We supply vacuum equipment to makers of etch, coating and implant tools.
We need a rack-mounted controller that lifts, drives and monitors one magnetically levitated turbopump; about 1,500 a year.

1. It fits a 3U half-rack space and hangs by its panel alone: 219 × 132.5 mm, four M3 screws on 109.5 × 122.5 mm. It must also stand on a bench.
2. Depth over all fixed parts 550 mm at most; mass 8 kg at most.
3. The pump cable ends in a 50-way rack-and-panel plug. The pump has ten magnets on five axes (12 ohm, 2 A peak), five inductive position sensors and a 48 V, 8 A three-phase motor for 34,000 or 39,000 rpm. Braked, the motor returns up to 385 W.
4. If the mains fails, the rotor stays lifted until it is below 8,000 rpm. Nothing inside may need replacing by the calendar for this.
5. Mains 100 to 240 V through a size 3A industrial connector. Total draw never above 750 VA, including the pump's heater band of up to 345 W.
6. The mains switch can be reached with every plug fitted, yet isn't knocked by passing cables.
7. Other connections: two 9-way D-subs, one 15-way, relay contacts on 5.08 mm terminals, a 12 V valve and the heater. Valve and heater plugs must not interchange.
8. Gloved operators start, stop and read speed and faults at the front; keys need less than 4 N.
9. Continuous duty in room air to 40 °C. No opening passes a 12 mm finger; earth bond 0.1 ohm at most. Mains wiring and pump leads are kept apart.
10. It withstands 100 N from a hand on top, at mid-length or near either end, also when racked, and a 100 N pull on the pump or mains cable.
11. Mains fuses are changed without opening the main case.
12. A middle-priced industrial product. We are a sheet-metal and electronics assembly shop: no dedicated press tools, and hand assembly with ordinary drivers.

---

**What the pump and the rack ask for**

1. **Power.** The motor takes 48 V × 8 A = 384 W. The bearings get their own 30 V rail, because 2 A in 12 ohm needs 24 V and the other 6 V changes the current quickly. All five axes at full pull take 5 × 2² × 12 = 240 W, but only for seconds. I allow 4 A, 120 W, continuously. The sum is 504 W, so I buy an enclosed 48 V, 600 W supply.

2. **The heater waits.** Run-up draws up to 650 W from the mains. With the 345 W heater that would be 995 W, well over the limit. The controller therefore holds the heater off during run-up. At speed I estimate 300 W, or 645 W with the heater. All five axes at full pull would add at least 240 − 120 = 120 W: 770 W in run-up, 765 W at speed with the heater. During such peaks the controller therefore cuts the motor current by what the bearings take above 120 W, so run-up stays at 650 W. At speed it switches the heater off; if the mains gives 650 W for 504 W here too, the peak is at most about 300 + 240 × 650/504 = 610 W.

3. **The hanging load.** A 100 N hand 433 mm behind the panel gives 43 Nm. An 8 kg unit with its centre 227 mm back adds 18 Nm. The front must carry 61 Nm.

**A stepped rear**

4. **Two depths.** The case is 453 mm deep, but a corner 45 × 94 mm is left out at the rear left, seen from the front. The pump socket and signal ports face rearwards inside this recess. The switch sits on the side of the step, out of the way of passing cables. It is centred 102 mm above the underside. A 14 mm fingertip there clears a 76 mm high pump hood by 6 mm.
   - A flat rear at full depth leaves the switch exposed and puts the pump hood 45 mm farther back.
   - A flat rear at the shallow depth moves the fan's inner face to 71.5 mm, while the brake sink starts at 42 mm. The supply can't move forward to make room: only 15 mm separates it from the display board.

5. **Mains right, signals left.** An earthed steel shield 272 mm long divides the boards. Mains leads are tied to its right face and pump leads to its left. Position signals are weak, and the motor bridge beside them switches amperes.

**Keeping the rotor up**

6. **The motor is the reserve.** When the mains fails, the motor works as a generator and feeds the 48 V link, which feeds the bearings. A battery would also do it, but it ages and needs replacing by the calendar.

7. **Braking.** Surplus energy goes to an 8.2 ohm resistor. At 54 V it takes 54²/8.2 = 356 W. The unit's own 55 W or so brings this to about 410 W, nominally above the 385 W returned. The resistor sits on a finned aluminium sink directly ahead of the fan.

**One path for the air**

8. **Front to rear.** Air enters through vents in cover and floor, runs along the drive's heat sink, passes between the brake sink's fins and leaves through an 80 mm fan. If 100 W stays in the case, 30 m³/h warms by 100/(0.0083 × 1.2 × 1,005) = 10 K; in run-up, 650 − 504 = 146 W gives 15 K. The body is 112.5 mm high, centred on the panel, so 10 mm stays free above and below it in a full rack.

9. **Drive heat sink.** Eight 100 V transistors share one sink. Two bridge devices at 8 A and the blocking device at 12.5 A, 44 milliohm each, lose (2 × 8² + 12.5²) × 0.044 = 12.5 W cold. I allow 20 W hot.

**Hanging a deep box from four small screws**

10. **Front rail.** The case sides pull at 98 mm from the centre line, but the rack screws are at 54.75 mm. The upper studs are 101 mm above the underside, so each side pulls with 61/0.101/2 = 300 N. A folded steel angle, 16 × 24 × 1.5 mm, carries this inwards. At its stud hole it sees 300 × 43.25/204 mm³ = 64 MPa. A 60 mm strip of the 3 mm aluminium panel alone would see 144 MPa and bend far more.

11. **Case.** A U of 1.5 mm galvanised steel carries everything, and a 1.2 mm cover closes it. Seven screws go from outside into nuts pressed into the cover.

**Hands on the unit**

12. **Fuses.** The order is inlet, filter, two-pole switch, fuses, so the fuses are dead when the switch is off. They sit above a flush hatch in the floor.

13. **Front.** One polycarbonate film has eight raised keys, 18 mm across the top, on a 30 × 22 mm grid. Steel domes of 1.6 N return them. A two-line lit display shows speed and faults.

14. **Plugs.** The valve socket has two ways at 4.2 mm pitch and the heater socket three at 3.7 mm. Neither takes the other's plug.

**How each family is made**

- Steel sheets: turret punched and folded, with the inside radius equal to the thickness. At 1,500 a year this needs no press dies of its own. Vent webs are kept to at least about one sheet thickness.
- Front panel: 3 mm aluminium 5052, punched and powder coated, with stud holes masked for earthing.
- Sinks: 6063 profiles, sawn and tapped. The dies ask for even fins and open gaps.
- Films, pad and labels: die-cut; the keypad is also warm-formed.
- Boards: FR4, placed and reflowed, heavy parts soldered afterwards.
- Bought: supply, filter, fan, resistor, switch, display, connectors, feet and pressed-in fasteners.

**Assembly from above, with ordinary drivers**

1. Press studs and nuts into the chassis; fit the feet.
2. Build up the front panel, then fix it and the rail with eight nuts.
3. Fit filter, supply and hatch frame.
4. Build the rear wall on the bench, with fan, sockets and supervisor board; solder the pump leads; lower it in.
5. Wire the inlet to the filter; fit the shield, then the brake resistor on its sink.
6. Fit the drive board with its heat sink, then the other boards.
7. Plug in and tie the harnesses; tighten the earth nuts.
8. Close cover and hatch; test earth and insulation; run on a pump.

**Check against the brief**

Three changes named below are not yet in the model: it still has the heater's fuse under the cover (point 11), no rib at the cover vents (10) and no tie in the motor leads' gap (9).

1. Rack and bench: panel (219 × 132.5 mm) and holes (109.5 × 122.5 mm) met. The feet reach 11 mm down, 1 mm below the panel's edge, so the panel clears the bench. They must be unscrewed if a full-height unit sits directly below in the rack.
2. Depth: met, about 495 mm from key tops to inlet lever, with 550 mm allowed. Mass: estimated 7.0 kg, to be weighed.
3. Pump: all ten magnets, five sensors and the motor are served, and the brake resistor and the unit's own load together take about 410 W against 385 W. That 6% rests on the guessed 55 W and an exact 8.2 ohm: both must be pinned down, or the resistance lowered, before release. Levitation at both speeds is to be tested. The brake sink may peak near 100 °C, also to be tested.
4. Mains failure: no battery. Landing is estimated at about 6,000 rpm, to be tested.
5. Mains: the size 3A inlet carries 10 A, and 750 VA at 100 V is 7.5 A; the supply takes 100 to 240 V. The draw is 650 W at most by design, because the controller cuts the motor current or the heater during bearing peaks. How quickly it does so and the VA figure are to be tested. The price is that the heater waits for run-up and for peaks at speed, and that peaks make run-up a little longer.
6. Switch: met, with 6 mm to a hood of the size stated.
7. Connections: met, with two 9-way and one 15-way D-sub, 12 poles at 5.08 mm, and valve and heater sockets whose plugs don't interchange.
8. Keys: the dome takes 1.6 N; the force through the film, limit 4 N, and use in gloves are to be tested.
9. Openings: met, the widest free ones are about 4 mm. Earth bond and continuous running at 40 °C are to be tested. Mains and pump leads run on opposite faces of the shield, except where the motor leads pass through it, about 20 mm below a mains lead; both are sleeved. Nothing holds the motor leads in that gap, so a tie must be added there to keep them apart. The lead to the valve and the heater relay also crosses to the mains side, at the rear; it has 600 V insulation.
10. Hand and cables: at mid-length the cover sinks about 2.2 mm, with 9 mm free above the shield. Stress there, under a palm 40 mm across, is about 115 MPa, against a yield from about 140 MPa, so the margin is modest. The rail holds at 64 MPa, under the same yield. The chassis lips, the panel between studs and rack screws, a hand near either end, and both cable pulls are to be tested. On the vents a test won't do: their webs keep 1.2 mm in 5, so the mid-length stress would become 115 × 5/1.2 = 480 MPa. The nearby rail relieves this only in part; the cover needs a rib there.
11. Fuses: met for the two main fuses, but a racked unit must come out first, because the hatch is underneath. Missed for the heater's own fuse, which is under the cover. Before release it must move beside the main fuses, above a larger hatch and frame opening; the mains board and the floor around the hatch have to be laid out again for this.
12. Cost: not costed; this must be done before a middle price can be claimed. The sheet metal needs no dedicated press tools; the profiles and films need tools at their suppliers.

design.py (build123d, millimetres) builds the pieces and their assembly, and ends with product, the parts list, where each made piece names the folder of its shop programs. Its other words: bodies: what moves as one, the first standing still; joins: how the copies of a body hold; joints: a tree, each at 0 in the pose drawn; holds_by: the pair that keeps a setting, or hand, or load; order: each copy with the way it comes from, and how far; show: about six seconds of the product at work; stands: false if it is held, hung or bolted down; mounted: what a wall, door or bench holds; yearly: how many are made in a year; spec: the ratings, loads, sizes and flows of such a product; harnesses: wires and cables with their ends, holds and runs, cut to length. Part 1 of 2:

FILE: design.py
"""Half-rack controller for a magnetically levitated turbopump."""
from math import radians, sin, tan

from build123d import *


# The case's own frame: x from the rear to the panel, y across, z up from the underside.
DEPTH, WIDTH, HEIGHT = 453, 216, 112.5
RECESS, STEP_Y = 45, -14
SHEET, COVER_SHEET = 1.5, 1.2  # inside bend radius: one thickness
FLANGE, RELIEF, SEAM, SCREW_EDGE = 16, 2, 0.2, 10  # flanges inside the chassis
SIDE = WIDTH / 2
INSIDE = SIDE - SHEET
COVER_PLAY = 0.3  # a side
PANEL_W, PANEL_H, PANEL_T = 219, 132.5, 3
RACK_HOLES = (109.5, 122.5)
LIP_W, LIP_Z = 16, (33, 108)  # the sides turn in behind the panel
RAIL_W, RAIL_DEEP, RAIL_STUD_Y = 206, 24, 45  # an angle leads the case's weight to the rack screws and bears the cover
WALL_FLANGE, WALL_SCREW_X, WALL_FLANGE_Z = 24, 18, (3.5, HEIGHT - FLANGE)  # the cover stands on these flanges
HEEL_Y, HEEL_STUD = (-6, 84), (SCREW_EDGE, 15.5)  # a flange ties the middle of the rear wall to the floor
TONGUE_Y = 3  # here the cover is screwed to the rear wall
M3, M4, M3_CORE, M3_CLEAR, M3_SINK, STUD_CLEAR, CLINCH_D, BOARD_HOLE = 3, 4, 2.5, 3.4, 5.6, 4, 4.2, 3.5
UNDERCUT, COLLAR, FILM, LABEL, PCB, RIB_HOLE = 1.1, 1.3, 0.5, 0.1, 1.6, 4.5

# Vent fields: first hole, rows, holes in a long row, hole size
VENT_PITCH = 5
VENT_ROW = VENT_PITCH * sin(radians(60))
COVER_VENT = ((384, -22.5), 7, 25, 3.8)
FLOOR_VENTS = [((418, -77.5), 7, 32, 3.4), ((237, 33.5), 11, 12, 3.4)]

# Underside
HATCH_AT, HATCH, HATCH_CORNER, HATCH_PITCH = (134.5, -3.5), (40, 50), 3, 40
FRAME, FRAME_WINDOW, FRAME_PITCH = (HATCH[0], 76), (32, 28), 64  # the hatch's seat
FEET_AT, FOOT_D, FOOT_H, FOOT_WEB, FOOT_HOLE = [(76, -89), (12.5, 94), (427, -90), (427, 90)], 24, 11, 4, 5.4
WALL_STOP_AT, WALL_STOP = (48.5, -23), (11, 3.5, 2)  # lanced bridge: length, width, height

# Rear, as (y, z)
FAN_AT, FAN, FAN_T, FAN_PITCH = (61, 52), 80, 25, 71.5
GRILLE_SLOT, GRILLE_PITCH = (24, 3), (26, 4.5)  # the rows leave whole metal round the fan's clinch studs
INLET_AT, INLET_CUT, INLET_PITCH, INLET_FLANGE, LATCH_Z = (4, 30), (21, 21), 30, 3, 18  # size 3A industrial connector
SOCKETS_AT = [(27, 98), (95, 98)]  # valve, heater
VALVE_CUT, VALVE_PITCH, HEATER_CUT, HEATER_PITCH = (10, 6), 4.2, (12, 6), 3.7  # two wide ways and three narrow ones: neither takes the other's plug
PUMP_AT, PUMP_CUT, PUMP_PITCH, PUMP_LOCKS, PUMP_FLANGE = (-35, 51), (27, 68), 87, 62, 2.5
TERMINAL_AT, TERMINAL_CUT, TIER, POLES, POLE, HEADER_H = (-70, 31), (33, 30), 15.24, 6, 5.08, 22
DSUB_Y, DSUB_Z, DSUB_WAYS = -72, (68, 85, 102), (9, 9, 15)  # serial, pump temperature, remote
DSUB_SHELL, DSUB_JACKS, DSUB_PLAY = {9: 15.9, 15: 24.2}, {9: 25, 15: 33.3}, 1.1  # IEC 60807-3, sockets at half height
SWITCH_AT, SWITCH_CUT, ROCKER_Z, ROCKER_SWING = (26, 102), (27, 12), -3, 20  # (x, z) on the step, above the pump plug
ROCKER_W, TAB_PITCH, CONTACT_PITCH = 9, 6.5, (5, 5.5)  # the switch's four tabs in one row
NOTCH_Y, NOTCH = -28.5, (3, 2)
SHOCK_LABEL, PLUG_LABEL, NUMBER_LABEL, FUSE_LABEL = (16, 40, 0.5), (21, 60, 0.5), (6.5, 38, 1.5), (11, 20, 0.5)

# Boards: corner, size, posts
POST, PORT_POST = 15, 10
BOARD_Z = SHEET + POST
BOARD_TOP = BOARD_Z + PCB
SINK_Y, SINK_X = 84.5, (173, 324)
SCREWED = [(99, 35), (220, 16), (294, 33), (324, -86)]  # posts that are screwed from below; the others stand on studs
MAINS = ((90, -16), (74, 62), [SCREWED[0], (159, -10), (96, -10), (158, 40)])
DRIVE = ((165, -8), (167, 100), [*SCREWED[1:3], (171, -2), (326, -2)])
AMPLIFIER = ((84, -103), (140, 62), [*[(x, y) for x in (90, 218) for y in (-97, -47)], (121, -72), (171, -72)])
CONTROL = ((230, -103), (100, 78), [SCREWED[3], (236, -97), (236, -39), (324, -39)])
SUPERVISOR = ((-103, 3.5), (51, 105.5), [(-94, 7.5), (-57, 54), (-97, 85)])  # (y, z), behind the recess
RIBBON_Y, AXES, MAGNETS = -78, range(1, 6), range(1, 11)
COIL_NETS = [f"COIL{k}{end}" for k in MAGNETS for end in "AB"]
DRIVE_NETS = "+12V +12V GND PWM_U PWM_V PWM_W ENABLE BRAKE GND I_U I_V I_W V_LINK V_SUPPLY T_SINK GND"
AMPLIFIER_NETS = "GND " + " ".join(f"SET{k}" for k in MAGNETS) + " LIFT GND SYNC"
SENSOR_NETS = " ".join(f"SENSOR{k}A SENSOR{k}B" for k in AXES) + " EXCITE_A EXCITE_B HALL_FEED GND HALL_A HALL_B T_MOTOR GND"  # the last is the screen
SUPERVISOR_NETS, DISPLAY_NETS = "+12V GND SDA SCL RUN READY", "+5V GND SDA SCL"
POSTS = MAINS[2] + DRIVE[2] + AMPLIFIER[2] + CONTROL[2]
SINK_POSTS = [(x, SINK_Y) for x in SINK_X]
HATCH_POSTS = [(HATCH_AT[0], HATCH_AT[1] + s * HATCH_PITCH / 2) for s in (-1, 1)]

# Power side
SINK_L, SINK_H, SPINE, FIN, FIN_L, FIN_PITCH = DRIVE[1][0], 69, 6, 3, 15, 9
DEVICE_X, DEVICE_Z, DEVICE_LEGS, TAB = [183 + 15 * i for i in range(8)], 18, 3, 1.3
SINK_TAP, SINK_DRILL, LEG, LEG_HOLE, LEG_PITCH = 8, 10, 1, 1.1, 2.54
PAD, PAD_DROP = (120, 20, 1), 5
PAD_HOLES = [(x - (DEVICE_X[0] + DEVICE_X[-1]) / 2, PAD_DROP) for x in DEVICE_X]
INSULATOR = (FRAME_WINDOW[0] - 2, FRAME_WINDOW[1] - 2, 1)
FUSE_PITCH, FUSE_PEG, HEATER_FUSE_AT = 14, 2.7, (37, 47.5)  # places from the board's corner
MAINS_PLUG_AT, PLUG_PEGS_AT, PLUG_PEG = (33, 33), [(3.2, -6.2), (3.2, 6.2)], 3
FILTER_AT, FILTER, FILTER_PITCH, FILTER_H, BUSHING = (63, INLET_AT[0]), (45, 30), 56, 30, 6
SUPPLY_AT, SUPPLY, SUPPLY_PITCH = (376.5, 0), (85, 157, 43), (56, 171)
SUPPLY_IN, SUPPLY_OUT, FILTER_TABS = (-28, -12), (-28, 55), (32, 14)
EARTH_AT = [(40, 42), (78, -50)]
RESISTOR_AT, RESISTOR_SIZE, RESISTOR_PITCH, EAR, BRAKE_POST = (97, 56), (110, 80, 15), (98, 68), 3, 20  # (x, z): off the right side, ahead of the fan
BRAKE_FINS, BRAKE_FIN, BRAKE_FIN_PITCH = 10, (2.5, 25), 8.5

# The shield parts mains and drive from the signal side
SHIELD_X, SHIELD_Y, SHIELD_H = (58, 330), -19, 102
RIBBON_X, CROSSING_X, GAP_W, GAP_SILL = 298, 200, 32, 20  # gaps for the ribbon, and for the motor and bearing leads
ARCH_X, ARCH_H = (100, 163), 27  # over the hatch frame
SHIELD_STUDS = [(x, SHIELD_Y - SCREW_EDGE + 1) for x in (79, 186, 310)]
PUMP_TIES_AT = {"magnets": (92, 38), "sensors 1": (120, 61), "sensors 2": (165, 61), "motor 1": (95, 78), "motor 2": (150, 78)}  # (x, z): bridges on its left face
MAINS_TIES_AT = {"switch": (80, 92), "supply 1": (165, 92), "supply 2": (265, 92)}  # pairs of holes; mains runs on its right face
TIE_BRIDGE, TIE_PITCH, MOUNT_H = (24, 4, 4), 8, 3.5

# Front, from the panel's middle
KEYPAD, KEYPAD_T, KEY_D, KEY_RISE, KEY_HOLE, KEY_H, KEY_TRAVEL = (126, 46, 0.5), 0.3, 18, 1.1, 5, 21, 0.25
KEYPAD_Y, KEY_PITCH, WINDOW, WINDOW_T = -32, (30, 22), (126, 46, 1), 1
KEYS_AT = [((i - 1.5) * KEY_PITCH[0], KEYPAD_Y + j * KEY_PITCH[1] / 2) for j in (1, -1) for i in range(4)]
KEY_POSTS = [(s * KEY_PITCH[0], KEYPAD_Y) for s in (-1, 1)]
LCD_AT, LCD_WINDOW, LCD_PITCH, LCD_PINS = (0, 16), (99, 24), (115, 37), (-30, 19.5)
LCD_POSTS = [(LCD_AT[0] + i * LCD_PITCH[0] / 2, LCD_AT[1] + j * LCD_PITCH[1] / 2) for i in (-1, 1) for j in (-1, 1)]
LCD_BACK, LCD_PCB, DISPLAY_BACK = 12, 1.6, 20
LCD_SPACER = DISPLAY_BACK - LCD_BACK - LCD_PCB
LAMP_AT, LAMP_HOLE = (70, LCD_AT[1]), 3.4
DISPLAY = ((-76, -51), (152, 91), LCD_POSTS + KEY_POSTS)

ON, UNDER = (Align.CENTER, Align.CENTER, Align.MIN), (Align.CENTER, Align.CENTER, Align.MAX)


# Places on the case's faces, with z pointing outward
def below(x, y):
    return Pos(x, y) * Rot(X=180)


def side(s, x, z):
    return Pos(x, s * SIDE, z) * Rot(X=-90 * s)


def rear(y, z):
    return Plane((RECESS if y < STEP_Y else 0, y, z), x_dir=(0, -1, 0), z_dir=(-1, 0, 0)).location


def moved(places, z, flip=False):
    return [p * Pos(Z=z) * Rot(X=180 * flip) for p in places]


def pattern(place, dx, dy):
    return [place * Pos(x, y) for x in sorted({-dx / 2, dx / 2}) for y in sorted({-dy / 2, dy / 2})]


def level(points, z=0):
    return [Pos(x, y, z) for x, y in points]


POSE = Pos(Z=PANEL_W / 2) * Rot(X=90)
FRONT = Plane.YZ.offset(DEPTH + PANEL_T).location * Pos(Y=HEIGHT / 2)
LIP_STUDS = [(x, y) for x in (SCREW_EDGE - SIDE, SIDE - SCREW_EDGE) for y in (-17, 22, RAIL_STUD_Y)]
MIDDLE_STUDS = [(s * RACK_HOLES[0] / 2, RAIL_STUD_Y) for s in (-1, 1)]
PANEL_STUDS = LIP_STUDS + MIDDLE_STUDS
RAIL_STUDS = [FRONT * Pos(x, y, -PANEL_T - SHEET) for x, y in PANEL_STUDS if y == RAIL_STUD_Y]
SIDE_SCREWS = [side(s, x, HEIGHT - SCREW_EDGE) for s in (-1, 1) for x in (80, 250, 420)]
TONGUE_SCREW = rear(TONGUE_Y, HEIGHT - SCREW_EDGE)
COVER_SCREWS = [*SIDE_SCREWS, TONGUE_SCREW]
COVER_HOLES = moved(SIDE_SCREWS, -SHEET - COVER_PLAY) + moved([TONGUE_SCREW], -SHEET)
WALL_SCREWS = [side(s, x + WALL_SCREW_X, z) for s, x in ((-1, RECESS), (1, 0)) for z in (24, 72)]
FLOOR_SCREWS, SINK_SCREWS, HATCH_SCREWS, FEET = ([below(*p) for p in ps] for ps in (SCREWED, SINK_POSTS, HATCH_POSTS, FEET_AT))
UNIT_STUDS = pattern(Pos(*FILTER_AT), FILTER_PITCH, 0) + pattern(Pos(*SUPPLY_AT), *SUPPLY_PITCH) + pattern(Pos(*HATCH_AT), 0, FRAME_PITCH)
FLOOR_STUDS = level([p for p in POSTS if p not in SCREWED] + SHIELD_STUDS + [HEEL_STUD]) + UNIT_STUDS
FAN_STUDS = pattern(rear(*FAN_AT), FAN_PITCH, FAN_PITCH)
FAN_PLACE = rear(*FAN_AT) * Pos(Z=-SHEET) * Rot(Y=180)
GRILLE = [rear(*FAN_AT) * Pos(i * GRILLE_PITCH[0], j * GRILLE_PITCH[1]) for i in (-1, 0, 1) for j in range(-7, 8) if (abs(j) < 7 if i else abs(j) > 2)]
INLET, PUMP, SOCKETS = rear(*INLET_AT), rear(*PUMP_AT), [rear(*p) for p in SOCKETS_AT]
INLET_SCREWS, PUMP_SCREWS = pattern(INLET, 0, INLET_PITCH), pattern(PUMP, 0, PUMP_PITCH)
PORT_SCREWS = [rear(*p) for p in SUPERVISOR[2]]
DSUBS = [rear(DSUB_Y, z) for z in DSUB_Z]
JACKS = [p for place, ways in zip(DSUBS, DSUB_WAYS) for p in pattern(place, DSUB_JACKS[ways], 0)]
HEADER = rear(*TERMINAL_AT) * Pos(Z=-SHEET - PORT_POST)
SWITCH = Pos(SWITCH_AT[0], STEP_Y, SWITCH_AT[1]) * Rot(X=90)
RESISTOR = side(1, *RESISTOR_AT) * Pos(Z=-SHEET - BRAKE_POST - EAR)
RESISTOR_SCREWS = pattern(side(1, *RESISTOR_AT), *RESISTOR_PITCH)
PUMP_TIES = {name: Pos(x, SHIELD_Y + SHEET, z) * Rot(X=-90) for name, (x, z) in PUMP_TIES_AT.items()}
MAINS_TIES = {name: Pos(x, SHIELD_Y, z) * Rot(X=90) for name, (x, z) in MAINS_TIES_AT.items()}
TIE_HOLES = [p for place in MAINS_TIES.values() for p in pattern(place, 0, TIE_PITCH)]
MOUNTS = [*level([(60, 80), (135, 62)], SHEET), side(-1, 165, 50) * Pos(Z=-SHEET) * Rot(X=180),  # tie mounts, x along the lead
          rear(-40, 104) * Pos(Z=-SHEET) * Rot(X=180), Pos(20, FAN_AT[0], FAN_AT[1] + FAN / 2) * Rot(Z=90)]
FILTER_PLACE, SUPPLY_PLACE = level([FILTER_AT, SUPPLY_AT], SHEET)
SINK = Pos(DRIVE[0][0], SINK_Y, BOARD_TOP)
RIB_SCREWS = [side(1, x, BOARD_TOP + SINK_H) for x in SINK_X]
DEVICES = [Pos(x, SINK_Y - SPINE / 2 - FILM, BOARD_TOP + DEVICE_Z) * Rot(X=90) for x in DEVICE_X]


# Shared features
def folded(plane, thickness, *middle_line):
    """The section of a folded sheet."""
    with BuildSketch(plane) as section:
        with BuildLine():
            FilletPolyline(*middle_line, radius=1.5 * thickness)
        trace(line_width=thickness)
    return section.sketch


def block(x, y, z, mode=Mode.ADD):
    with Locations((sum(x) / 2, sum(y) / 2, sum(z) / 2)):
        Box(*(abs(b - a) for a, b in (x, y, z)), mode=mode)


def holes(places, d, depth=SHEET):
    with Locations(*places):
        Cylinder(d / 2, depth, align=UNDER, mode=Mode.SUBTRACT)


def windows(places, size, depth=SHEET):
    with Locations(*places):
        Box(*size, depth, align=UNDER, mode=Mode.SUBTRACT)


def countersinks(places):
    with Locations(*places):
        CounterSinkHole(M3_CLEAR / 2, M3_SINK / 2, SHEET, 90)


def collars(places):
    """Tapped collars, drawn inward."""
    with Locations(*places):
        Cylinder((M3 + SHEET) / 2, SHEET + COLLAR, align=UNDER)
    holes(places, M3, SHEET + COLLAR)


def bridges(places, length, width, height):
    """Lanced bridges, pushed inward."""
    ridge = [(-length / 2, 0), (height - length / 2, -height), (length / 2 - height, -height), (length / 2, 0)]
    with BuildSketch(Plane.XZ) as strap:
        Polygon(*[(x, z - SHEET) for x, z in ridge], *ridge[::-1], align=None)
    windows(places, (length, width))
    for place in places:
        extrude(place * strap.sketch, width / 2, both=True)


def vents(first, rows, count, d):
    with BuildSketch() as field:
        with Locations([(first[0] + i * VENT_ROW, first[1] + (j + i % 2 / 2) * VENT_PITCH) for i in range(rows) for j in range(count - i % 2)]):
            Circle(d / 2)
    return field.sketch


def dee_corners(ways, grow):
    """A D-sub shell's corners and their radius."""
    x, y = DSUB_SHELL[ways] / 2 + grow, 3.95 + grow
    return [(i * (x + j * y * tan(radians(10))), j * y) for i, j in ((-1, -1), (1, -1), (1, 1), (-1, 1))], 2.5 + grow


def dee(ways, grow=0):
    corners, radius = dee_corners(ways, grow)
    with BuildSketch() as outline:
        Polygon(*corners, align=None)
        fillet(outline.vertices(), radius)
    return outline.sketch


# Sheet metal
def make_chassis():
    middle, lip_x = SIDE - SHEET / 2, DEPTH - SHEET / 2
    root = DEPTH - 2 * SHEET - 1
    with BuildPart() as chassis:
        extrude(folded(Plane.YZ, SHEET, (-middle, HEIGHT), (-middle, SHEET / 2), (middle, SHEET / 2), (middle, HEIGHT)), DEPTH, dir=(1, 0, 0))
        block((0, RECESS), (-SIDE, STEP_Y), (0, HEIGHT), Mode.SUBTRACT)
        block((root, DEPTH), (-SIDE, SIDE), (LIP_Z[0] - RELIEF, LIP_Z[1] + RELIEF), Mode.SUBTRACT)
        for s in (-1, 1):
            lip = folded(Plane.XY.offset(LIP_Z[0]), SHEET, (root, s * middle), (lip_x, s * middle), (lip_x, s * (SIDE - LIP_W)))
            extrude(lip, LIP_Z[1] - LIP_Z[0], dir=(0, 0, 1))
        holes([FRONT * p for p in level(LIP_STUDS, -PANEL_T)], STUD_CLEAR)
        countersinks(SIDE_SCREWS + WALL_SCREWS + FLOOR_SCREWS + SINK_SCREWS + RESISTOR_SCREWS)
        holes(RIB_SCREWS, RIB_HOLE)
        holes(moved(FLOOR_STUDS, SHEET), M3)
        holes(level(EARTH_AT, SHEET), M4)
        holes(FEET, FOOT_HOLE)
        windows([below(*HATCH_AT)], HATCH)
        holes(pattern(below(*HATCH_AT), *HATCH), HATCH_CORNER)
        bridges([below(*WALL_STOP_AT) * Rot(Z=90)], *WALL_STOP)
        for field in FLOOR_VENTS:
            extrude(vents(*field), SHEET, mode=Mode.SUBTRACT)
    return chassis.part


def make_rear_wall():
    half, edge, root = SHEET / 2, INSIDE - SHEET / 2, INSIDE - 2 * SHEET - 1
    with BuildPart() as wall:
        extrude(folded(Plane.XY.offset(SHEET), SHEET, (WALL_FLANGE, edge), (half, edge), (half, STEP_Y + half), (RECESS + half, STEP_Y + half),
                       (RECESS + half, -edge), (RECESS + WALL_FLANGE, -edge)), HEIGHT - SHEET, dir=(0, 0, 1))
        for s, x in ((-1, RECESS), (1, 0)):  # the flanges reach from the chassis' bend to the cover
            for z in ((0, WALL_FLANGE_Z[0]), (WALL_FLANGE_Z[1], HEIGHT)):
                block((x, x + WALL_FLANGE), (s * root, s * SIDE), z, Mode.SUBTRACT)
            block((x, x + SHEET), (s * root, s * (INSIDE - SEAM)), (WALL_FLANGE_Z[1] + RELIEF, HEIGHT))
        block((0, SHEET), (HEEL_Y[0] - RELIEF, HEEL_Y[1] + RELIEF), (0, 4 * SHEET), Mode.SUBTRACT)
        heel = folded(Plane.XZ.offset(-HEEL_Y[0]), SHEET, (half, 4 * SHEET), (half, SHEET + half), (FLANGE, SHEET + half))
        extrude(heel, HEEL_Y[1] - HEEL_Y[0], dir=(0, 1, 0))
        holes(level([HEEL_STUD], 2 * SHEET), STUD_CLEAR)
        windows([rear(NOTCH_Y, HEIGHT - NOTCH[1] / 2)], NOTCH)
        windows([INLET], INLET_CUT)
        windows([PUMP], PUMP_CUT)
        windows([rear(*TERMINAL_AT)], TERMINAL_CUT)
        windows([SWITCH], SWITCH_CUT)
        windows(SOCKETS[:1], VALVE_CUT)
        windows(SOCKETS[1:], HEATER_CUT)
        for place, ways in zip(DSUBS, DSUB_WAYS):
            extrude(place * dee(ways, DSUB_PLAY), -SHEET, mode=Mode.SUBTRACT)
        with BuildSketch(*GRILLE):
            SlotOverall(*GRILLE_SLOT)
        extrude(amount=-SHEET, mode=Mode.SUBTRACT)
        holes(JACKS, M3_CLEAR)
        holes(FAN_STUDS, M4)
        countersinks([*PORT_SCREWS, TONGUE_SCREW])
        collars(INLET_SCREWS + PUMP_SCREWS + moved(WALL_SCREWS, -SHEET))
    return wall.part


def make_cover():
    half, bend = COVER_SHEET / 2, 2 * COVER_SHEET
    top, edge, tail, nose, step = HEIGHT - half, INSIDE - COVER_PLAY - half, SHEET + half, DEPTH - 2 * SHEET - 1, STEP_Y + 2 * SHEET + SEAM
    with BuildPart() as cover:
        extrude(folded(Plane.YZ.offset(tail + bend), COVER_SHEET, (-edge, HEIGHT - FLANGE), (-edge, top), (edge, top), (edge, HEIGHT - FLANGE)),
                nose - tail - bend, dir=(1, 0, 0))
        block((nose, DEPTH - 3 * SEAM), (bend - edge, edge - bend), (HEIGHT - COVER_SHEET, HEIGHT))
        block((0, RECESS + SHEET + 2 * SEAM), (-SIDE, STEP_Y + SHEET + 2 * SEAM), (0, HEIGHT), Mode.SUBTRACT)
        extrude(folded(Plane.XZ.offset(-step), COVER_SHEET, (tail + bend, top), (tail, top), (tail, HEIGHT - FLANGE / 2)), edge - bend - step, dir=(0, 1, 0))
        block((SHEET, tail + half), (step, TONGUE_Y + SCREW_EDGE), (HEIGHT - FLANGE, HEIGHT - FLANGE / 2))
        holes(COVER_HOLES, CLINCH_D, COVER_SHEET)
        extrude(Pos(Z=HEIGHT) * vents(*COVER_VENT), -COVER_SHEET, mode=Mode.SUBTRACT)
    return cover.part


def make_hatch():
    with BuildPart() as hatch:
        Box(HATCH[0] - 1, HATCH[1] - 1, SHEET, align=ON)
        countersinks(pattern(below(0, 0), 0, HATCH_PITCH))
    return hatch.part


def make_hatch_frame():
    with BuildPart() as frame:
        Box(*FRAME, SHEET, align=ON)
        windows([below(0, 0)], FRAME_WINDOW)
        holes(pattern(below(0, 0), 0, FRAME_PITCH), STUD_CLEAR)
        collars(pattern(below(0, 0), 0, HATCH_PITCH))
    return frame.part


def make_front_rail():
    face, top = DEPTH - SHEET, HEIGHT - COVER_SHEET
    with BuildPart() as rail:
        extrude(folded(Plane.XZ, SHEET, (face - SHEET / 2, top - FLANGE), (face - SHEET / 2, top - SHEET / 2), (face - RAIL_DEEP, top - SHEET / 2)), RAIL_W / 2, both=True)
        holes(RAIL_STUDS, M3_CLEAR)
    return rail.part


def make_shield():
    middle = SHIELD_Y + SHEET / 2
    with BuildPart() as shield:
        extrude(folded(Plane.YZ.offset(SHIELD_X[0]), SHEET, (SHIELD_Y + SHEET - FLANGE, 1.5 * SHEET), (middle, 1.5 * SHEET), (middle, SHIELD_H)),
                SHIELD_X[1] - SHIELD_X[0], dir=(1, 0, 0))
        for x in (RIBBON_X, CROSSING_X):
            block((x - GAP_W / 2, x + GAP_W / 2), (-SIDE, SIDE), (GAP_SILL, SHIELD_H), Mode.SUBTRACT)
        block(ARCH_X, (-SIDE, SIDE), (0, ARCH_H), Mode.SUBTRACT)
        holes(level(SHIELD_STUDS, 2 * SHEET) + TIE_HOLES, STUD_CLEAR)
        bridges(PUMP_TIES.values(), *TIE_BRIDGE)
    return shield.part


def make_front_panel():
    with BuildPart() as panel:
        Box(PANEL_W, PANEL_H, PANEL_T, align=UNDER)
        holes(pattern(Pos(), *RACK_HOLES), M3_CLEAR, PANEL_T)
        windows([LCD_AT], LCD_WINDOW, PANEL_T)
        holes(KEYS_AT, KEY_HOLE, PANEL_T)
        holes([LAMP_AT], LAMP_HOLE, PANEL_T)
        holes(DISPLAY[2], CLINCH_D, PANEL_T)
        holes(PANEL_STUDS, M3, PANEL_T)
    return panel.part


def sink_section():
    with BuildSketch() as section:
        Rectangle(SPINE, SINK_H, align=(Align.CENTER, Align.MIN))
        for s, fins in ((1, 7), (-1, 4)):  # the transistors stand under the short row
            with Locations([(s * (SPINE + FIN_L) / 2, SINK_H - FIN / 2 - i * FIN_PITCH) for i in range(fins)]):
                Rectangle(FIN_L, FIN)
        with Locations((-SPINE / 2, SINK_H)):  # a rib braces it against the side of the chassis
            Rectangle(INSIDE - SINK_Y + SPINE / 2, SPINE, align=(Align.MIN, Align.CENTER))
        fillet(section.vertices().filter_by_position(Axis.Y, 1, SINK_H + SPINE), 1)
    return section.sketch


def make_heat_sink():
    with BuildPart() as sink:
        extrude(Plane.YZ * sink_section(), SINK_L)
        holes([SINK.inverse() * p for p in moved(DEVICES, -FILM)], M3, SPINE)
        feet = [below(x - DRIVE[0][0], 0) for x in SINK_X] + [SINK.inverse() * p for p in moved(RIB_SCREWS, -SHEET)]
        holes(feet, M3, SINK_TAP)
        holes(feet, M3_CORE, SINK_DRILL)
    return sink.part


def comb_section():
    with BuildSketch() as section:
        Rectangle(RESISTOR_SIZE[1], SPINE, align=(Align.CENTER, Align.MAX))
        with Locations((0, -SPINE)), GridLocations(BRAKE_FIN_PITCH, 0, BRAKE_FINS, 1):
            Rectangle(*BRAKE_FIN, align=(Align.CENTER, Align.MAX))
        fillet(section.vertices().group_by(Axis.Y)[0], 1)
        fillet(section.vertices().group_by(Axis.Y)[-2].sort_by(Axis.X)[2:-2], 1)
    return section.sketch


def make_brake_sink():
    with BuildPart() as sink:
        extrude(Plane.YZ * comb_section(), RESISTOR_SIZE[0] / 2, both=True)
        holes(pattern(Pos(), *RESISTOR_PITCH), M3, SPINE)
    return sink.part


# Films
def film(width, height, radius, thickness):
    with BuildPart() as sheet:
        with BuildSketch():
            RectangleRounded(width, height, radius)
        extrude(amount=thickness)
    return sheet.part


def make_shock_label():
    return film(*SHOCK_LABEL, LABEL)


def make_plug_label():
    return film(*PLUG_LABEL, LABEL)


def make_number_label():
    return film(*NUMBER_LABEL, LABEL)


def make_fuse_label():
    return film(*FUSE_LABEL, LABEL)


def make_insulator():  # between the fuses and the hatch
    return film(*INSULATOR, FILM)


def make_thermal_pad():
    with BuildPart() as pad:
        add(film(*PAD, FILM))
        holes(level(PAD_HOLES, FILM), M3_CLEAR)
    return pad.part


def make_window():
    return film(*WINDOW, WINDOW_T)


def key_pillows(z, mode):
    with Locations((0, -KEYPAD_Y)), Locations(level(KEYS_AT, z)):
        Cone(KEY_D / 2 + KEY_RISE, KEY_D / 2, KEY_RISE, align=ON, mode=mode)


def make_keypad():
    with BuildPart() as keypad:
        add(film(*KEYPAD, KEYPAD_T))
        key_pillows(KEYPAD_T, Mode.ADD)
        key_pillows(0, Mode.SUBTRACT)
    return keypad.part


# Boards, each from its corner
def board(corner, size, posts):
    with BuildPart() as bare:
        Box(*size, PCB, align=Align.MIN)
        holes([(x - corner[0], y - corner[1], PCB) for x, y in posts], BOARD_HOLE, PCB)
    return bare.part


def make_mains_board():
    with BuildPart() as bare:
        add(board(*MAINS))
        holes(pattern(Pos(*HATCH_AT, PCB) * Pos(*MAINS[0]).inverse(), 0, FUSE_PITCH) + level([HEATER_FUSE_AT], PCB), FUSE_PEG, PCB)
        holes([Pos(*MAINS_PLUG_AT) * p for p in level(PLUG_PEGS_AT, PCB)], PLUG_PEG, PCB)
    return bare.part


def make_drive_board():
    with BuildPart() as bare:
        add(board(*DRIVE[:2], DRIVE[2] + SINK_POSTS))
        with Locations([(p.position.X - DRIVE[0][0], p.position.Y - DEVICE_LEGS - DRIVE[0][1]) for p in DEVICES]), GridLocations(LEG_PITCH, 0, 3, 1):
            Hole(LEG_HOLE / 2)
    return bare.part


def make_amplifier_board():
    return board(*AMPLIFIER)


def make_control_board():
    return board(*CONTROL)


def make_supervisor_board():
    return board(*SUPERVISOR)


def make_display_board():
    return board(*DISPLAY)


# Standard parts
def make_screw(d, length, sunk=False, wafer=False):
    head, high = (7, 1.3) if wafer else {3: (5.6, 2.4), 4: (8, 3.1)}[d]
    with BuildPart() as screw:
        if sunk:
            Cone(head / 2, head / 2 - UNDERCUT, UNDERCUT, align=ON, rotation=(180, 0, 0))
        else:
            Cylinder(head / 2, high, align=ON)
            fillet(screw.edges().sort_by(Axis.Z)[-1], high / 2)
        Cylinder(d / 2, length, align=UNDER)
        with BuildSketch(Plane.XY.offset(0 if sunk else high)):
            Rectangle(d, 0.7)
            Rectangle(0.7, d)
        extrude(amount=-1.1, mode=Mode.SUBTRACT)
    return screw.part


def make_round(d, length, bore=0):
    with BuildPart() as part:
        Cylinder(d / 2, length, align=ON)
        if bore:
            Hole(bore / 2)
    return part.part


def make_hexagon(flats, length, bore, tail=0):
    """Nuts, spacers and jack screws; a tail is a male M3 end."""
    with BuildPart() as part:
        with BuildSketch():
            RegularPolygon(flats / 2, 6, major_radius=False)
        extrude(amount=length)
        holes([(0, 0, length)], bore, length - 0.5 * bool(tail))
        if tail:
            Cylinder(M3 / 2, tail, align=UNDER)
    return part.part


def make_lock_nut(d, flats):
    with BuildPart() as nut:
        add(make_hexagon(flats, 0.8 * d, d))
        add(make_round(flats - 0.5, d + 1, d))
    return nut.part


def make_clinch_nut(d, shank, body, height):
    with BuildPart() as nut:
        Cylinder(body / 2, height, align=ON)
        Cylinder(shank / 2, 0.9, align=UNDER)
        Hole(d / 2)
    return nut.part


def make_foot():
    with BuildPart() as foot:
        Cone(FOOT_D / 2, FOOT_D / 2 - 3, FOOT_H, align=ON)
        fillet(foot.edges().sort_by(Axis.Z)[-1], 2)
        with Locations((0, 0, FOOT_H)):
            CounterBoreHole(2.2, 5, FOOT_H - FOOT_WEB)
    return foot.part


def make_tie_mount():
    with BuildPart() as mount:
        Box(6, 6, MOUNT_H, align=ON)
        Box(3, 6, MOUNT_H - 1, align=ON, mode=Mode.SUBTRACT)
        Box(12.5, 12.5, 1, align=ON)
    return mount.part


# Bought units
def make_fan_frame():
    with BuildPart() as frame:
        with BuildSketch():
            RectangleRounded(FAN, FAN, 4)
            Circle(FAN / 2 - 1.5, mode=Mode.SUBTRACT)
        extrude(amount=FAN_T)
        holes(pattern(Pos(Z=FAN_T), FAN_PITCH, FAN_PITCH), 4.5, FAN_T)
        with BuildSketch():
            Circle(15)
            Rectangle(FAN - 1, 3)
            Rectangle(3, FAN - 1)
        extrude(amount=3)
        Cylinder(4, 20, align=ON)
    return frame.part


def make_fan_rotor():
    with BuildPart() as rotor:
        with Locations((0, 0, 13.5)):
            Cylinder(16, 20)
            with PolarLocations(25, 7):
                Box(22, 22, 1.2, rotation=(45, 0, 0))
        Cylinder(4.05, 20.05, align=ON, mode=Mode.SUBTRACT)
    return rotor.part


def make_inlet_housing():
    with BuildPart() as housing:
        with BuildSketch() as flange:
            Polygon((14, -13), (14, 13), (0, 21), (-14, 13), (-14, -13), (0, -21), align=None)
            fillet(flange.vertices(), 4)
        extrude(amount=INLET_FLANGE)
        with BuildSketch():
            RectangleRounded(24, 23.5, 3)
        extrude(amount=26)
        with Locations((0, 0, LATCH_Z)):
            Cylinder(2, 32, rotation=(0, 90, 0))
        windows([(0, 0, 26)], (20.5, 20.5), 26)
        holes(pattern(Pos(Z=INLET_FLANGE), 0, INLET_PITCH), M3_CLEAR, INLET_FLANGE)
    return housing.part


def make_inlet_insert():
    with BuildPart() as insert:
        with BuildSketch(Plane.XY.offset(-4)):
            RectangleRounded(20.5, 20.5, 3)
        extrude(amount=37)
        with BuildSketch(Plane.XY.offset(33)):
            RectangleRounded(18, 18, 2)
            with GridLocations(9, 9, 2, 2):
                Circle(1.25, mode=Mode.SUBTRACT)
        extrude(amount=-10, mode=Mode.SUBTRACT)
    return insert.part


def make_inlet_latch():
    with BuildPart() as latch:
        with BuildSketch(Plane.YZ) as cheek:
            Polygon((-4, -4), (20, -4), (20, 6), (6, 19), (-2, 19), (-2, 16), (2, 14), (2, 9), (-4, 5), align=None)
            fillet(cheek.vertices(), 1)
            Circle(2.05, mode=Mode.SUBTRACT)
        extrude(amount=14.5, both=True)
        block((-13.7, 13.7), (-5, 19.2), (-5, 20), Mode.SUBTRACT)
    return latch.part


def snap_in(cut, depth):
    """A body behind the wall, with two barbs that catch it."""
    w, h = cut[0] - 0.2, cut[1] - 0.2
    Box(w, h, depth, align=UNDER)
    with BuildSketch(Plane.XZ) as barbs:
        Polygon((-w / 2, -SHEET - 5), (w / 2, -SHEET - 5), (w / 2 + 0.6, -SHEET), (-w / 2 - 0.6, -SHEET), align=None)
    extrude(barbs.sketch, h / 4, both=True)


def make_switch_body():
    with BuildPart() as body:
        with BuildSketch():
            RectangleRounded(SWITCH_CUT[0] + 2.5, SWITCH_CUT[1] + 2.5, 1)
        extrude(amount=1)
        snap_in(SWITCH_CUT, 16)
        windows([(0, 0, 1)], (23.4, ROCKER_W + 0.4), 8)
        with Locations((0, 0, ROCKER_Z)):
            Cylinder(1, ROCKER_W + 1, rotation=(90, 0, 0))
        with Locations((0, 0, -16)), GridLocations(TAB_PITCH, 0, 4, 1):
            Box(0.8, 4.8, 8, align=UNDER)
    return body.part


def make_rocker():
    heel = 4 * tan(radians(ROCKER_SWING / 2))
    with BuildPart() as rocker:
        with BuildSketch(Plane.XZ):
            Polygon((-heel, -4), (12, -4), (12, 3.8), (-2, 8.6), (-12, 2.5), (-12, (12 - heel) * tan(radians(ROCKER_SWING)) - 4), align=None)
            Circle(11.4, mode=Mode.INTERSECT)
            Circle(1.05, mode=Mode.SUBTRACT)
        extrude(amount=ROCKER_W / 2, both=True)
    return rocker.part


def make_keyed_socket(cut, pitch, ways):
    cavities, size = [((i - (ways - 1) / 2) * pitch, 0, 6.5) for i in range(ways)], pitch - 0.6
    with BuildPart() as socket:
        Box(cut[0] + 1.5, cut[1] + 1, 6.5, align=ON)
        snap_in(cut, 16)
        with BuildSketch(Plane.YZ):  # the ramp for the plug's latch
            Polygon((cut[1] / 2, 2.5), (cut[1] / 2 + 1.2, 2.5), (cut[1] / 2, 6), align=None)
        extrude(amount=1.5, both=True)
        windows(cavities[:1], (size, size), 9)
        holes(cavities[1:], size, 9)
    return socket.part


def make_pump_socket():
    with BuildPart() as socket:
        with BuildSketch():
            RectangleRounded(PUMP_CUT[0] + 5, PUMP_CUT[1] + 8, 2)
            SlotCenterToCenter(PUMP_PITCH, 8, rotation=90)
        extrude(amount=PUMP_FLANGE)
        with BuildSketch():
            RectangleRounded(PUMP_CUT[0] + 2, PUMP_CUT[1] + 2, 2)
        extrude(amount=9)
        Box(PUMP_CUT[0] - 1, PUMP_CUT[1] - 1, 12, align=UNDER)
        holes(pattern(Pos(Z=PUMP_FLANGE), 0, PUMP_PITCH), M3_CLEAR, PUMP_FLANGE)
        holes(pattern(Pos(Z=9), 0, PUMP_LOCKS), M4, 8)  # for the plug's two locking screws
        with Locations((0, 0, 9)):
            with GridLocations(*CONTACT_PITCH, 5, 1):
                Box(2.4, 53, 1, align=UNDER, mode=Mode.SUBTRACT)
            with GridLocations(*CONTACT_PITCH, 5, 10):
                Cylinder(0.8, 7, align=UNDER, mode=Mode.SUBTRACT)
            with Locations((-6, -PUMP_LOCKS / 2)):  # guide pin
                Cylinder(1.25, 6, align=ON)
    return socket.part


def make_dsub(ways, male=False):
    with BuildPart() as dsub:
        with BuildSketch():
            RectangleRounded(DSUB_JACKS[ways] + 5.8, 12.5, 1)
        extrude(amount=-PORT_POST)
        holes(pattern(Pos(), DSUB_JACKS[ways], 0), M3, 7)
        extrude(dee(ways, 0.7 * male), 6.2)
        if male:
            extrude(dee(ways, 0.3), 6.2, mode=Mode.SUBTRACT)
        with BuildSketch():
            with Locations([((i - (ways - 1) / 2) * 2.77 / 2, 1.42 * (-1) ** i) for i in range(ways)]):
                Circle(0.5)
        extrude(amount=5.5 if male else 6.2, mode=Mode.ADD if male else Mode.SUBTRACT)
    return dsub.part


def make_terminal_header():
    with BuildPart() as header:
        Box(POLES * POLE + 1.5, TIER + 12, HEADER_H, align=ON)
        windows(pattern(Pos(Z=HEADER_H), POLES * POLE + 1.5, 0), (1, 0.8), HEADER_H)  # seam between the tiers
        windows(pattern(Pos(Z=HEADER_H), 0, TIER), (POLES * POLE - 0.5, 9), 8)
        windows(pattern(Pos(Z=HEADER_H - 3), 0, TIER), (5, 12), 4)  # for the plugs' catches
    return header.part


def make_terminal_plug():
    with BuildPart() as plug:
        with BuildSketch(Plane.YZ):
            Polygon((-6, 0), (8.5, 0), (8.5, 8), (5, 10.5), (-6, 10.5), align=None)
        extrude(amount=POLES * POLE / 2, both=True)
        Box(POLES * POLE - 0.7, 8.8, 7.8, align=UNDER)
        with BuildSketch(Plane.YZ):
            Polygon((-4.4, -6.5), (4.4, -6.5), (4.9, -3), (-4.9, -3), align=None)
        extrude(amount=2, both=True)
        for x in [(i - (POLES - 1) / 2) * POLE for i in range(POLES)]:
            windows([(x, -1.5, 10.5)], (3.2, 4), 7)
            holes([Pos(x, 8.5, 4.5) * Rot(X=-90)], 3.8, 3)
    return plug.part


def make_filter():
    with BuildPart() as can:
        with BuildSketch():
            SlotCenterToCenter(FILTER_PITCH, 10)
        extrude(amount=SHEET)
        with BuildSketch():
            RectangleRounded(*FILTER, 3)
        extrude(amount=FILTER_H)
        holes(pattern(Pos(Z=SHEET), FILTER_PITCH, 0), STUD_CLEAR)
    return can.part


def make_filter_terminal():
    with BuildPart() as bushing:
        Box(9, FILTER_TABS[1] + 8, BUSHING, align=ON)
        with GridLocations(0, FILTER_TABS[1], 1, 2):
            Box(6.3, 0.8, BUSHING + 8, align=ON)
    return bushing.part


def make_supply():
    with BuildPart() as supply:
        Box(*SUPPLY, align=ON)
        Box(SUPPLY[0], SUPPLY_PITCH[1] + 10, SHEET, align=ON)
        holes(pattern(Pos(Z=SHEET), *SUPPLY_PITCH), STUD_CLEAR)
        intake, outlet = (Pos(0, s * SUPPLY[1] / 2, SUPPLY[2] / 2) * Rot(X=-90 * s) for s in (-1, 1))
        holes([intake], 37, 2)  # its own fan blows through from end to end
        with Locations(outlet), GridLocations(6, 0, 13, 1):
            Box(4, 32, 4, mode=Mode.SUBTRACT)
        with Locations((*SUPPLY_IN, SUPPLY[2])):  # mains header
            Box(9, 21, 3, align=ON)
        with Locations((*SUPPLY_OUT, SUPPLY[2])):  # 48 V header
            Box(11, 11, 3, align=ON)
    return supply.part


def make_brake_resistor():
    with BuildPart() as resistor:
        Box(*RESISTOR_SIZE[:2], EAR, align=ON)
        Box(RESISTOR_PITCH[0] - 12, *RESISTOR_SIZE[1:], align=ON)
        holes(pattern(Pos(Z=EAR), *RESISTOR_PITCH), STUD_CLEAR, EAR)
    return resistor.part


def make_to220():  # from the hole in its tab
    with BuildPart() as device:
        block((-5, 5), (-13, 2.8), (0, TAB))
        block((-5, 5), (-13, -3.8), (0, 4.5))
        with Locations((0, -DEVICE_Z, DEVICE_LEGS)), GridLocations(LEG_PITCH, 0, 3, 1):
            Box(1.4, 5, 0.5, align=(Align.CENTER, Align.MIN, Align.CENTER))
            Cylinder(LEG / 2, 2 * (PCB + 1), rotation=(90, 0, 0))
        Hole(1.9)
    return device.part


def make_bush():
    with BuildPart() as bush:
        Cylinder(3.1, 1, align=ON)
        Cylinder(1.8, TAB - 0.1, align=UNDER)
        Hole(1.55)
    return bush.part


def make_lcd():
    with BuildPart() as lcd:
        Box(122, 44, LCD_PCB, align=UNDER)
        Box(106, 35, 8.6, align=ON)
        holes(pattern(Pos(), *LCD_PITCH), 3.5, LCD_PCB)
        with Locations((*LCD_PINS, -LCD_PCB)):
            Box(16 * 2.54, 2.5, LCD_SPACER, align=UNDER)
    return lcd.part


def make_key_switch():
    with BuildPart() as switch:
        Box(6, 6, 3.6, align=ON)
        holes([(0, 0, 3.6)], 3.6, 2.6 + KEY_TRAVEL)
    return switch.part


def make_lamp():
    with BuildPart() as lamp:
        Cylinder(1.45, DISPLAY_BACK + 1.5, align=ON)
        fillet(lamp.edges().sort_by(Axis.Z)[-1], 1.4)
        Cylinder(2.25, 16, align=ON)
    return lamp.part

if __name__ == "__main__":
    sunk, pan, long_pan, display_screw, foot_screw = make_screw(M3, 6, True), make_screw(M3, 6), make_screw(M3, 8), make_screw(M3, 16), make_screw(M4, 8)
    stud, earth_stud, fan_stud, washer = make_round(M3, 10), make_round(M4, 12), make_round(M4, 35), make_round(8, 0.8, 4.3)
    lock_nut, nut, jack_screw = make_lock_nut(M3, 5.5), make_hexagon(7, 3.2, M4), make_hexagon(4.75, 4.75, 2.8, 6)
    post, port_post, sink_post = make_hexagon(5.5, POST, M3), make_hexagon(5.5, PORT_POST, M3), make_hexagon(5.5, POST, M3, 8)
    lcd_standoff, key_standoff, lcd_spacer = make_round(CLINCH_D, LCD_BACK, M3), make_round(CLINCH_D, DISPLAY_BACK, M3), make_round(6, LCD_SPACER, 3.2)
    key_switch, key_stem = make_key_switch(), make_round(3.5, KEY_H - 1)
    foot, plug, to220, bush = make_foot(), make_terminal_plug(), make_to220(), make_bush()
    clinch_nut, foot_nut = make_clinch_nut(M3, CLINCH_D, 6.3, 1.5), make_clinch_nut(M4, FOOT_HOLE, 7.9, 2)
    fan_nut, filter_terminal = make_lock_nut(M4, 7), make_filter_terminal()
    panel_stud, rail_washer, rib_screw = make_round(M3, 12), make_round(8, SHEET, 3.2), make_screw(M3, 8, wafer=True)
    brake_post, tie_mount = make_hexagon(5.5, BRAKE_POST, M3, 8), make_tie_mount()
    assembly = Compound(children=[
        Pos() * make_chassis(),  # Chassis-1
        Pos() * make_rear_wall(),  # Rear wall-1
        Pos() * make_cover(),  # Cover-1
        Pos() * make_shield(),  # Shield-1
        Pos() * make_front_rail(),  # Front rail-1
        Pos(*HATCH_AT, SHEET) * make_hatch_frame(),  # Hatch frame-1
        Pos(*HATCH_AT) * make_hatch(),  # Fuse hatch-1
        Pos(*HATCH_AT, SHEET) * make_insulator(),  # Insulator-1
        Pos(12, 9, HEIGHT) * make_shock_label(),  # Shock label-1
        Pos(58.5, -57, HEIGHT) * make_plug_label(),  # Plug label-1
        rear(-97.5, 31) * make_number_label(),  # Number label-1
        below(*HATCH_AT) * Pos(Y=-6.5) * make_fuse_label(),  # Rating label-1
        *[p * foot for p in FEET],  # Foot
        *[p * foot_screw for p in moved(FEET, FOOT_WEB)],  # Foot screw, thread lock
        *[p * foot_nut for p in level(FEET_AT, SHEET)],  # Foot nut
        *[p * sunk for p in COVER_SCREWS],  # Cover screw
        *[p * clinch_nut for p in moved(COVER_HOLES, -COVER_SHEET, flip=True)],  # Cover nut
        *[p * sunk for p in WALL_SCREWS],  # Wall screw
        *[p * sunk for p in FLOOR_SCREWS],  # Floor screw
        *[p * sunk for p in SINK_SCREWS],  # Sink screw
        *[p * rib_screw for p in RIB_SCREWS],  # Rib screw
        *[p * sunk for p in HATCH_SCREWS],  # Hatch screw
        *[p * stud for p in FLOOR_STUDS],  # Floor stud
        *[p * earth_stud for p in level(EARTH_AT)],  # Earth stud
        *[p * washer for p in level(EARTH_AT, SHEET)],  # Earth washer
        *[p * nut for p in level(EARTH_AT, SHEET + 1.6)],  # Earth nut
        *[p * post for p in level(POSTS, SHEET)],  # Spacer
        *[p * pan for p in level(POSTS, BOARD_TOP)],  # Board screw
        *[p * tie_mount for p in MOUNTS],  # Tie mount
        Pos(*MAINS[0], BOARD_Z) * make_mains_board(),  # Mains board-1
        Pos(*DRIVE[0], BOARD_Z) * make_drive_board(),  # Drive board-1
        Pos(*AMPLIFIER[0], BOARD_Z) * make_amplifier_board(),  # Amplifier board-1
        Pos(*CONTROL[0], BOARD_Z) * make_control_board(),  # Control board-1
        SINK * make_heat_sink(),  # Heat sink-1
        *[p * sink_post for p in moved(SINK_SCREWS, -BOARD_Z)],  # Sink spacer
        DEVICES[0] * Pos(*PAD_HOLES[0], FILM).inverse() * make_thermal_pad(),  # Thermal pad-1
        *[p * to220 for p in DEVICES],  # Transistor
        *[p * bush for p in moved(DEVICES, TAB)],  # Insulating washer
        *[p * long_pan for p in moved(DEVICES, TAB + 1)],  # Device screw
        FILTER_PLACE * make_filter(),  # Mains filter-1
        *[p * filter_terminal for p in pattern(FILTER_PLACE * Pos(Z=FILTER_H), FILTER_TABS[0], 0)],  # Filter terminal
        SUPPLY_PLACE * make_supply(),  # Power supply-1
        *[p * lock_nut for p in moved(UNIT_STUDS, 2 * SHEET)],  # Unit nut
        *[p * lock_nut for p in level(SHIELD_STUDS, 2 * SHEET)],  # Shield nut
        Pos(*HEEL_STUD, 2 * SHEET) * lock_nut,  # Wall nut-1
        RESISTOR * make_brake_resistor(),  # Brake resistor-1
        RESISTOR * make_brake_sink(),  # Brake sink-1
        *[p * brake_post for p in moved(RESISTOR_SCREWS, -SHEET - BRAKE_POST)],  # Brake spacer
        *[p * sunk for p in RESISTOR_SCREWS],  # Resistor screw
        FAN_PLACE * make_fan_frame(),  # Fan-1
        FAN_PLACE * make_fan_rotor(),  # Fan rotor-1
        *[p * fan_stud for p in moved(FAN_STUDS, 0, flip=True)],  # Fan stud
        *[p * fan_nut for p in moved(FAN_STUDS, -SHEET - FAN_T, flip=True)],  # Fan nut
        INLET * make_inlet_housing(),  # Inlet housing-1
        INLET * make_inlet_insert(),  # Mains inlet-1
        INLET * Pos(Z=LATCH_Z) * make_inlet_latch(),  # Inlet lever-1
        *[p * long_pan for p in moved(INLET_SCREWS, INLET_FLANGE)],  # Inlet screw
        SWITCH * make_switch_body(),  # Mains switch-1
        SWITCH * Pos(Z=ROCKER_Z) * make_rocker(),  # Rocker-1
        SOCKETS[0] * make_keyed_socket(VALVE_CUT, VALVE_PITCH, 2),  # Valve socket-1
        SOCKETS[1] * make_keyed_socket(HEATER_CUT, HEATER_PITCH, 3),  # Heater socket-1
        PUMP * make_pump_socket(),  # Pump socket-1
        *[p * pan for p in moved(PUMP_SCREWS, PUMP_FLANGE)],  # Socket screw
        Plane.YZ.offset(RECESS + SHEET + PORT_POST).location * Pos(*SUPERVISOR[0]) * make_supervisor_board(),  # Supervisor board-1
        *[p * sunk for p in PORT_SCREWS],  # Port screw
        *[p * port_post for p in moved(PORT_SCREWS, -SHEET, flip=True)],  # Port spacer
        *[p * pan for p in moved(PORT_SCREWS, -SHEET - PORT_POST - PCB, flip=True)],  # Supervisor screw
        DSUBS[0] * Pos(Z=-SHEET) * make_dsub(9, male=True),  # Serial port-1
        DSUBS[1] * Pos(Z=-SHEET) * make_dsub(9),  # Temperature port-1
        DSUBS[2] * Pos(Z=-SHEET) * make_dsub(15),  # Remote port-1
        *[p * jack_screw for p in JACKS],  # Jack screw
        HEADER * make_terminal_header(),  # Terminal header-1
        *[p * plug for p in pattern(HEADER * Pos(Z=HEADER_H), 0, TIER)],  # Terminal plug
        FRONT * make_front_panel(),  # Front panel-1
        FRONT * Pos(Y=KEYPAD_Y) * make_keypad(),  # Keypad film-1
        FRONT * Pos(*LCD_AT) * make_window(),  # Window-1
        *[FRONT * p * panel_stud for p in moved(level(PANEL_STUDS), 0, flip=True)],  # Panel stud
        *[FRONT * p * rail_washer for p in level(MIDDLE_STUDS, -PANEL_T - SHEET)],  # Rail washer
        *[FRONT * Pos(x, y, -PANEL_T - SHEET * (1 + (y == RAIL_STUD_Y))) * Rot(X=180) * lock_nut for x, y in PANEL_STUDS],  # Panel nut
        *[FRONT * p * lcd_standoff for p in moved(level(LCD_POSTS), 0, flip=True)],  # Short standoff
        *[FRONT * p * key_standoff for p in moved(level(KEY_POSTS), 0, flip=True)],  # Long standoff
        FRONT * Pos(*LCD_AT, -LCD_BACK) * make_lcd(),  # Display-1
        *[FRONT * p * lcd_spacer for p in level(LCD_POSTS, -DISPLAY_BACK)],  # Display spacer
        FRONT * Pos(*DISPLAY[0], -DISPLAY_BACK - PCB) * make_display_board(),  # Display board-1
        *[FRONT * p * display_screw for p in moved(level(DISPLAY[2]), -DISPLAY_BACK - PCB, flip=True)],  # Display screw
        *[FRONT * p * key_switch for p in level(KEYS_AT, -DISPLAY_BACK)],  # Key switch
        *[FRONT * p * key_stem for p in level(KEYS_AT, 1 - DISPLAY_BACK)],  # Key stem
        FRONT * Pos(*LAMP_AT, -DISPLAY_BACK) * make_lamp(),  # Fault lamp-1
    ])
    assembly.location = POSE


def at(x=0, y=0, z=0, on=Pos()):
    return [round(v, 2) for v in (POSE * on * Pos(x, y, z)).position]


def copies(name, places):
    return [f"{name}-{i + 1}" for i in range(len(places))]


def put(names, way, travel=20):
    return {"put": names if isinstance(names, list) else [names], "from": way, "travel": travel}


def group(name, first, *steps):
    return {"group": name, "steps": [{"put": [first]}, *steps]}


def made(folder, material, finish):
    return {"folder": folder, "material": material, "finish": finish}


def bought(name, finish, material, grams, *threads):
    return {"bought": name, "finish": finish, "material": material, "grams": grams,
            "threads": [{"male": male, "d": M3, "pitch": 0.5, "from": [x, 0, a], "to": [x, 0, b]} for male, x, a, b in threads]}


def dsub(ways, kind):
    return bought(f"D-sub {ways} {kind} connector, upright, high profile, IEC 60807-3", "nickel", "steel", 9, *[(False, s * DSUB_JACKS[ways] / 2, 0, -7) for s in (-1, 1)])


def header(board, ref, **more):
    return {"board": f"{board} board-1", "ref": ref, **more}


def terminal(copy, by, point, out, row, **more):
    return {"on": copy, "by": by, "at": point, "out": out, "row": row, **more}


def contacts(row, count):
    """Solder cups of the pump socket, five to a row, counted from below."""
    cups = [at((i % 5 - 2) * CONTACT_PITCH[0], (row + i // 5 - 4.5) * CONTACT_PITCH[1], -12, PUMP) for i in range(count)]
    return terminal("Pump socket-1", "solder", [sum(v) / count for v in zip(*cups)], FORE, LEFT, pins={str(i + 1): p for i, p in enumerate(cups)})


def earth(k, out):
    return terminal(f"Earth stud-{k}", "ring M4", at(*EARTH_AT[k - 1], SHEET + 0.8), out, UP)


def filter_tabs(k, by, z, out):
    return terminal(f"Filter terminal-{k}", by, at((k - 1.5) * FILTER_TABS[0], 0, FILTER_H + BUSHING + z, FILTER_PLACE), out, RIGHT, pitch=FILTER_TABS[1])


def switch_tabs(s):
    return terminal("Mains switch-1", "flag", at(s * TAB_PITCH, 0, -21, SWITCH), DOWN, FORE, pitch=TAB_PITCH)


def wires(nets, size, colours, amps, first=1, to="b", step=1):
    colours = colours.split()
    return [[net, f"a.{first + step * i}", f"{to}.{i + 1}", f"{size} {colours[i % len(colours)]}", amps] for i, net in enumerate(nets.split())]


def harness(name, a, b, way, wires=(), cover=None, ends={}, runs=(), **more):
    """way: free lengths, holds and points of the case from a to b."""
    runs = [{"via": [at(*p) if isinstance(p, tuple) else p for p in run]} for run in (["a", *way, "b"], *runs)]
    if cover:
        runs[0]["cover"] = cover
    return {"name": name, "after": "Board screw-1", "ends": {"a": a, "b": b, **ends}, "holds": {p: HOLDS[p] for p in way if p in HOLDS},
            "runs": runs, "wires": list(wires), **more}


def pump_lead(name, *args, **more):
    """Soldered to the socket while the rear wall is on the bench; tied and plugged in the case."""
    lead = harness(name, *args, **more)
    for kind in ("ends", "holds"):
        lead[kind] = {k: v if k == "a" else {**v, "after": lead["after"]} for k, v in lead[kind].items()}
    return {**lead, "after": "Socket screw-1"}


def ribbon(nets):
    return [{"kind": f"ribbon {len(nets.split())}-way", "from": "a", "to": "b", "amps": 0.5}]


FORE, AFT, UP, DOWN, RIGHT, LEFT = [1, 0, 0], [-1, 0, 0], [0, -1, 0], [0, 1, 0], [0, 0, 1], [0, 0, -1]
STEEL = ("galvanised steel DX51D", "zinc steel")
FAN_UNIT, INLET_UNIT = "fan 80 x 25, 24 V 3 W, with leads", "mains inlet connector size 3A, 3 + PE, 250 V 10 A, bulkhead housing with lever"
SWITCH_UNIT, KEY_UNIT = "rocker switch, narrow, two poles, 250 V 16 A, snap-in", f"tact switch 6 x 6 x {KEY_H}, steel dome 1.6 N"
FILTER_UNIT = "mains EMI filter 250 V 10 A, with bleeder, 6.3 tabs"
KEYS = range(1, len(KEYS_AT) + 1)
MAINS_WIRE = ("AWG16 600 V", "brown blue", 8)  # starting on 100 V
HEATER_AMPS = 3.45  # a band of 345 W on 100 V
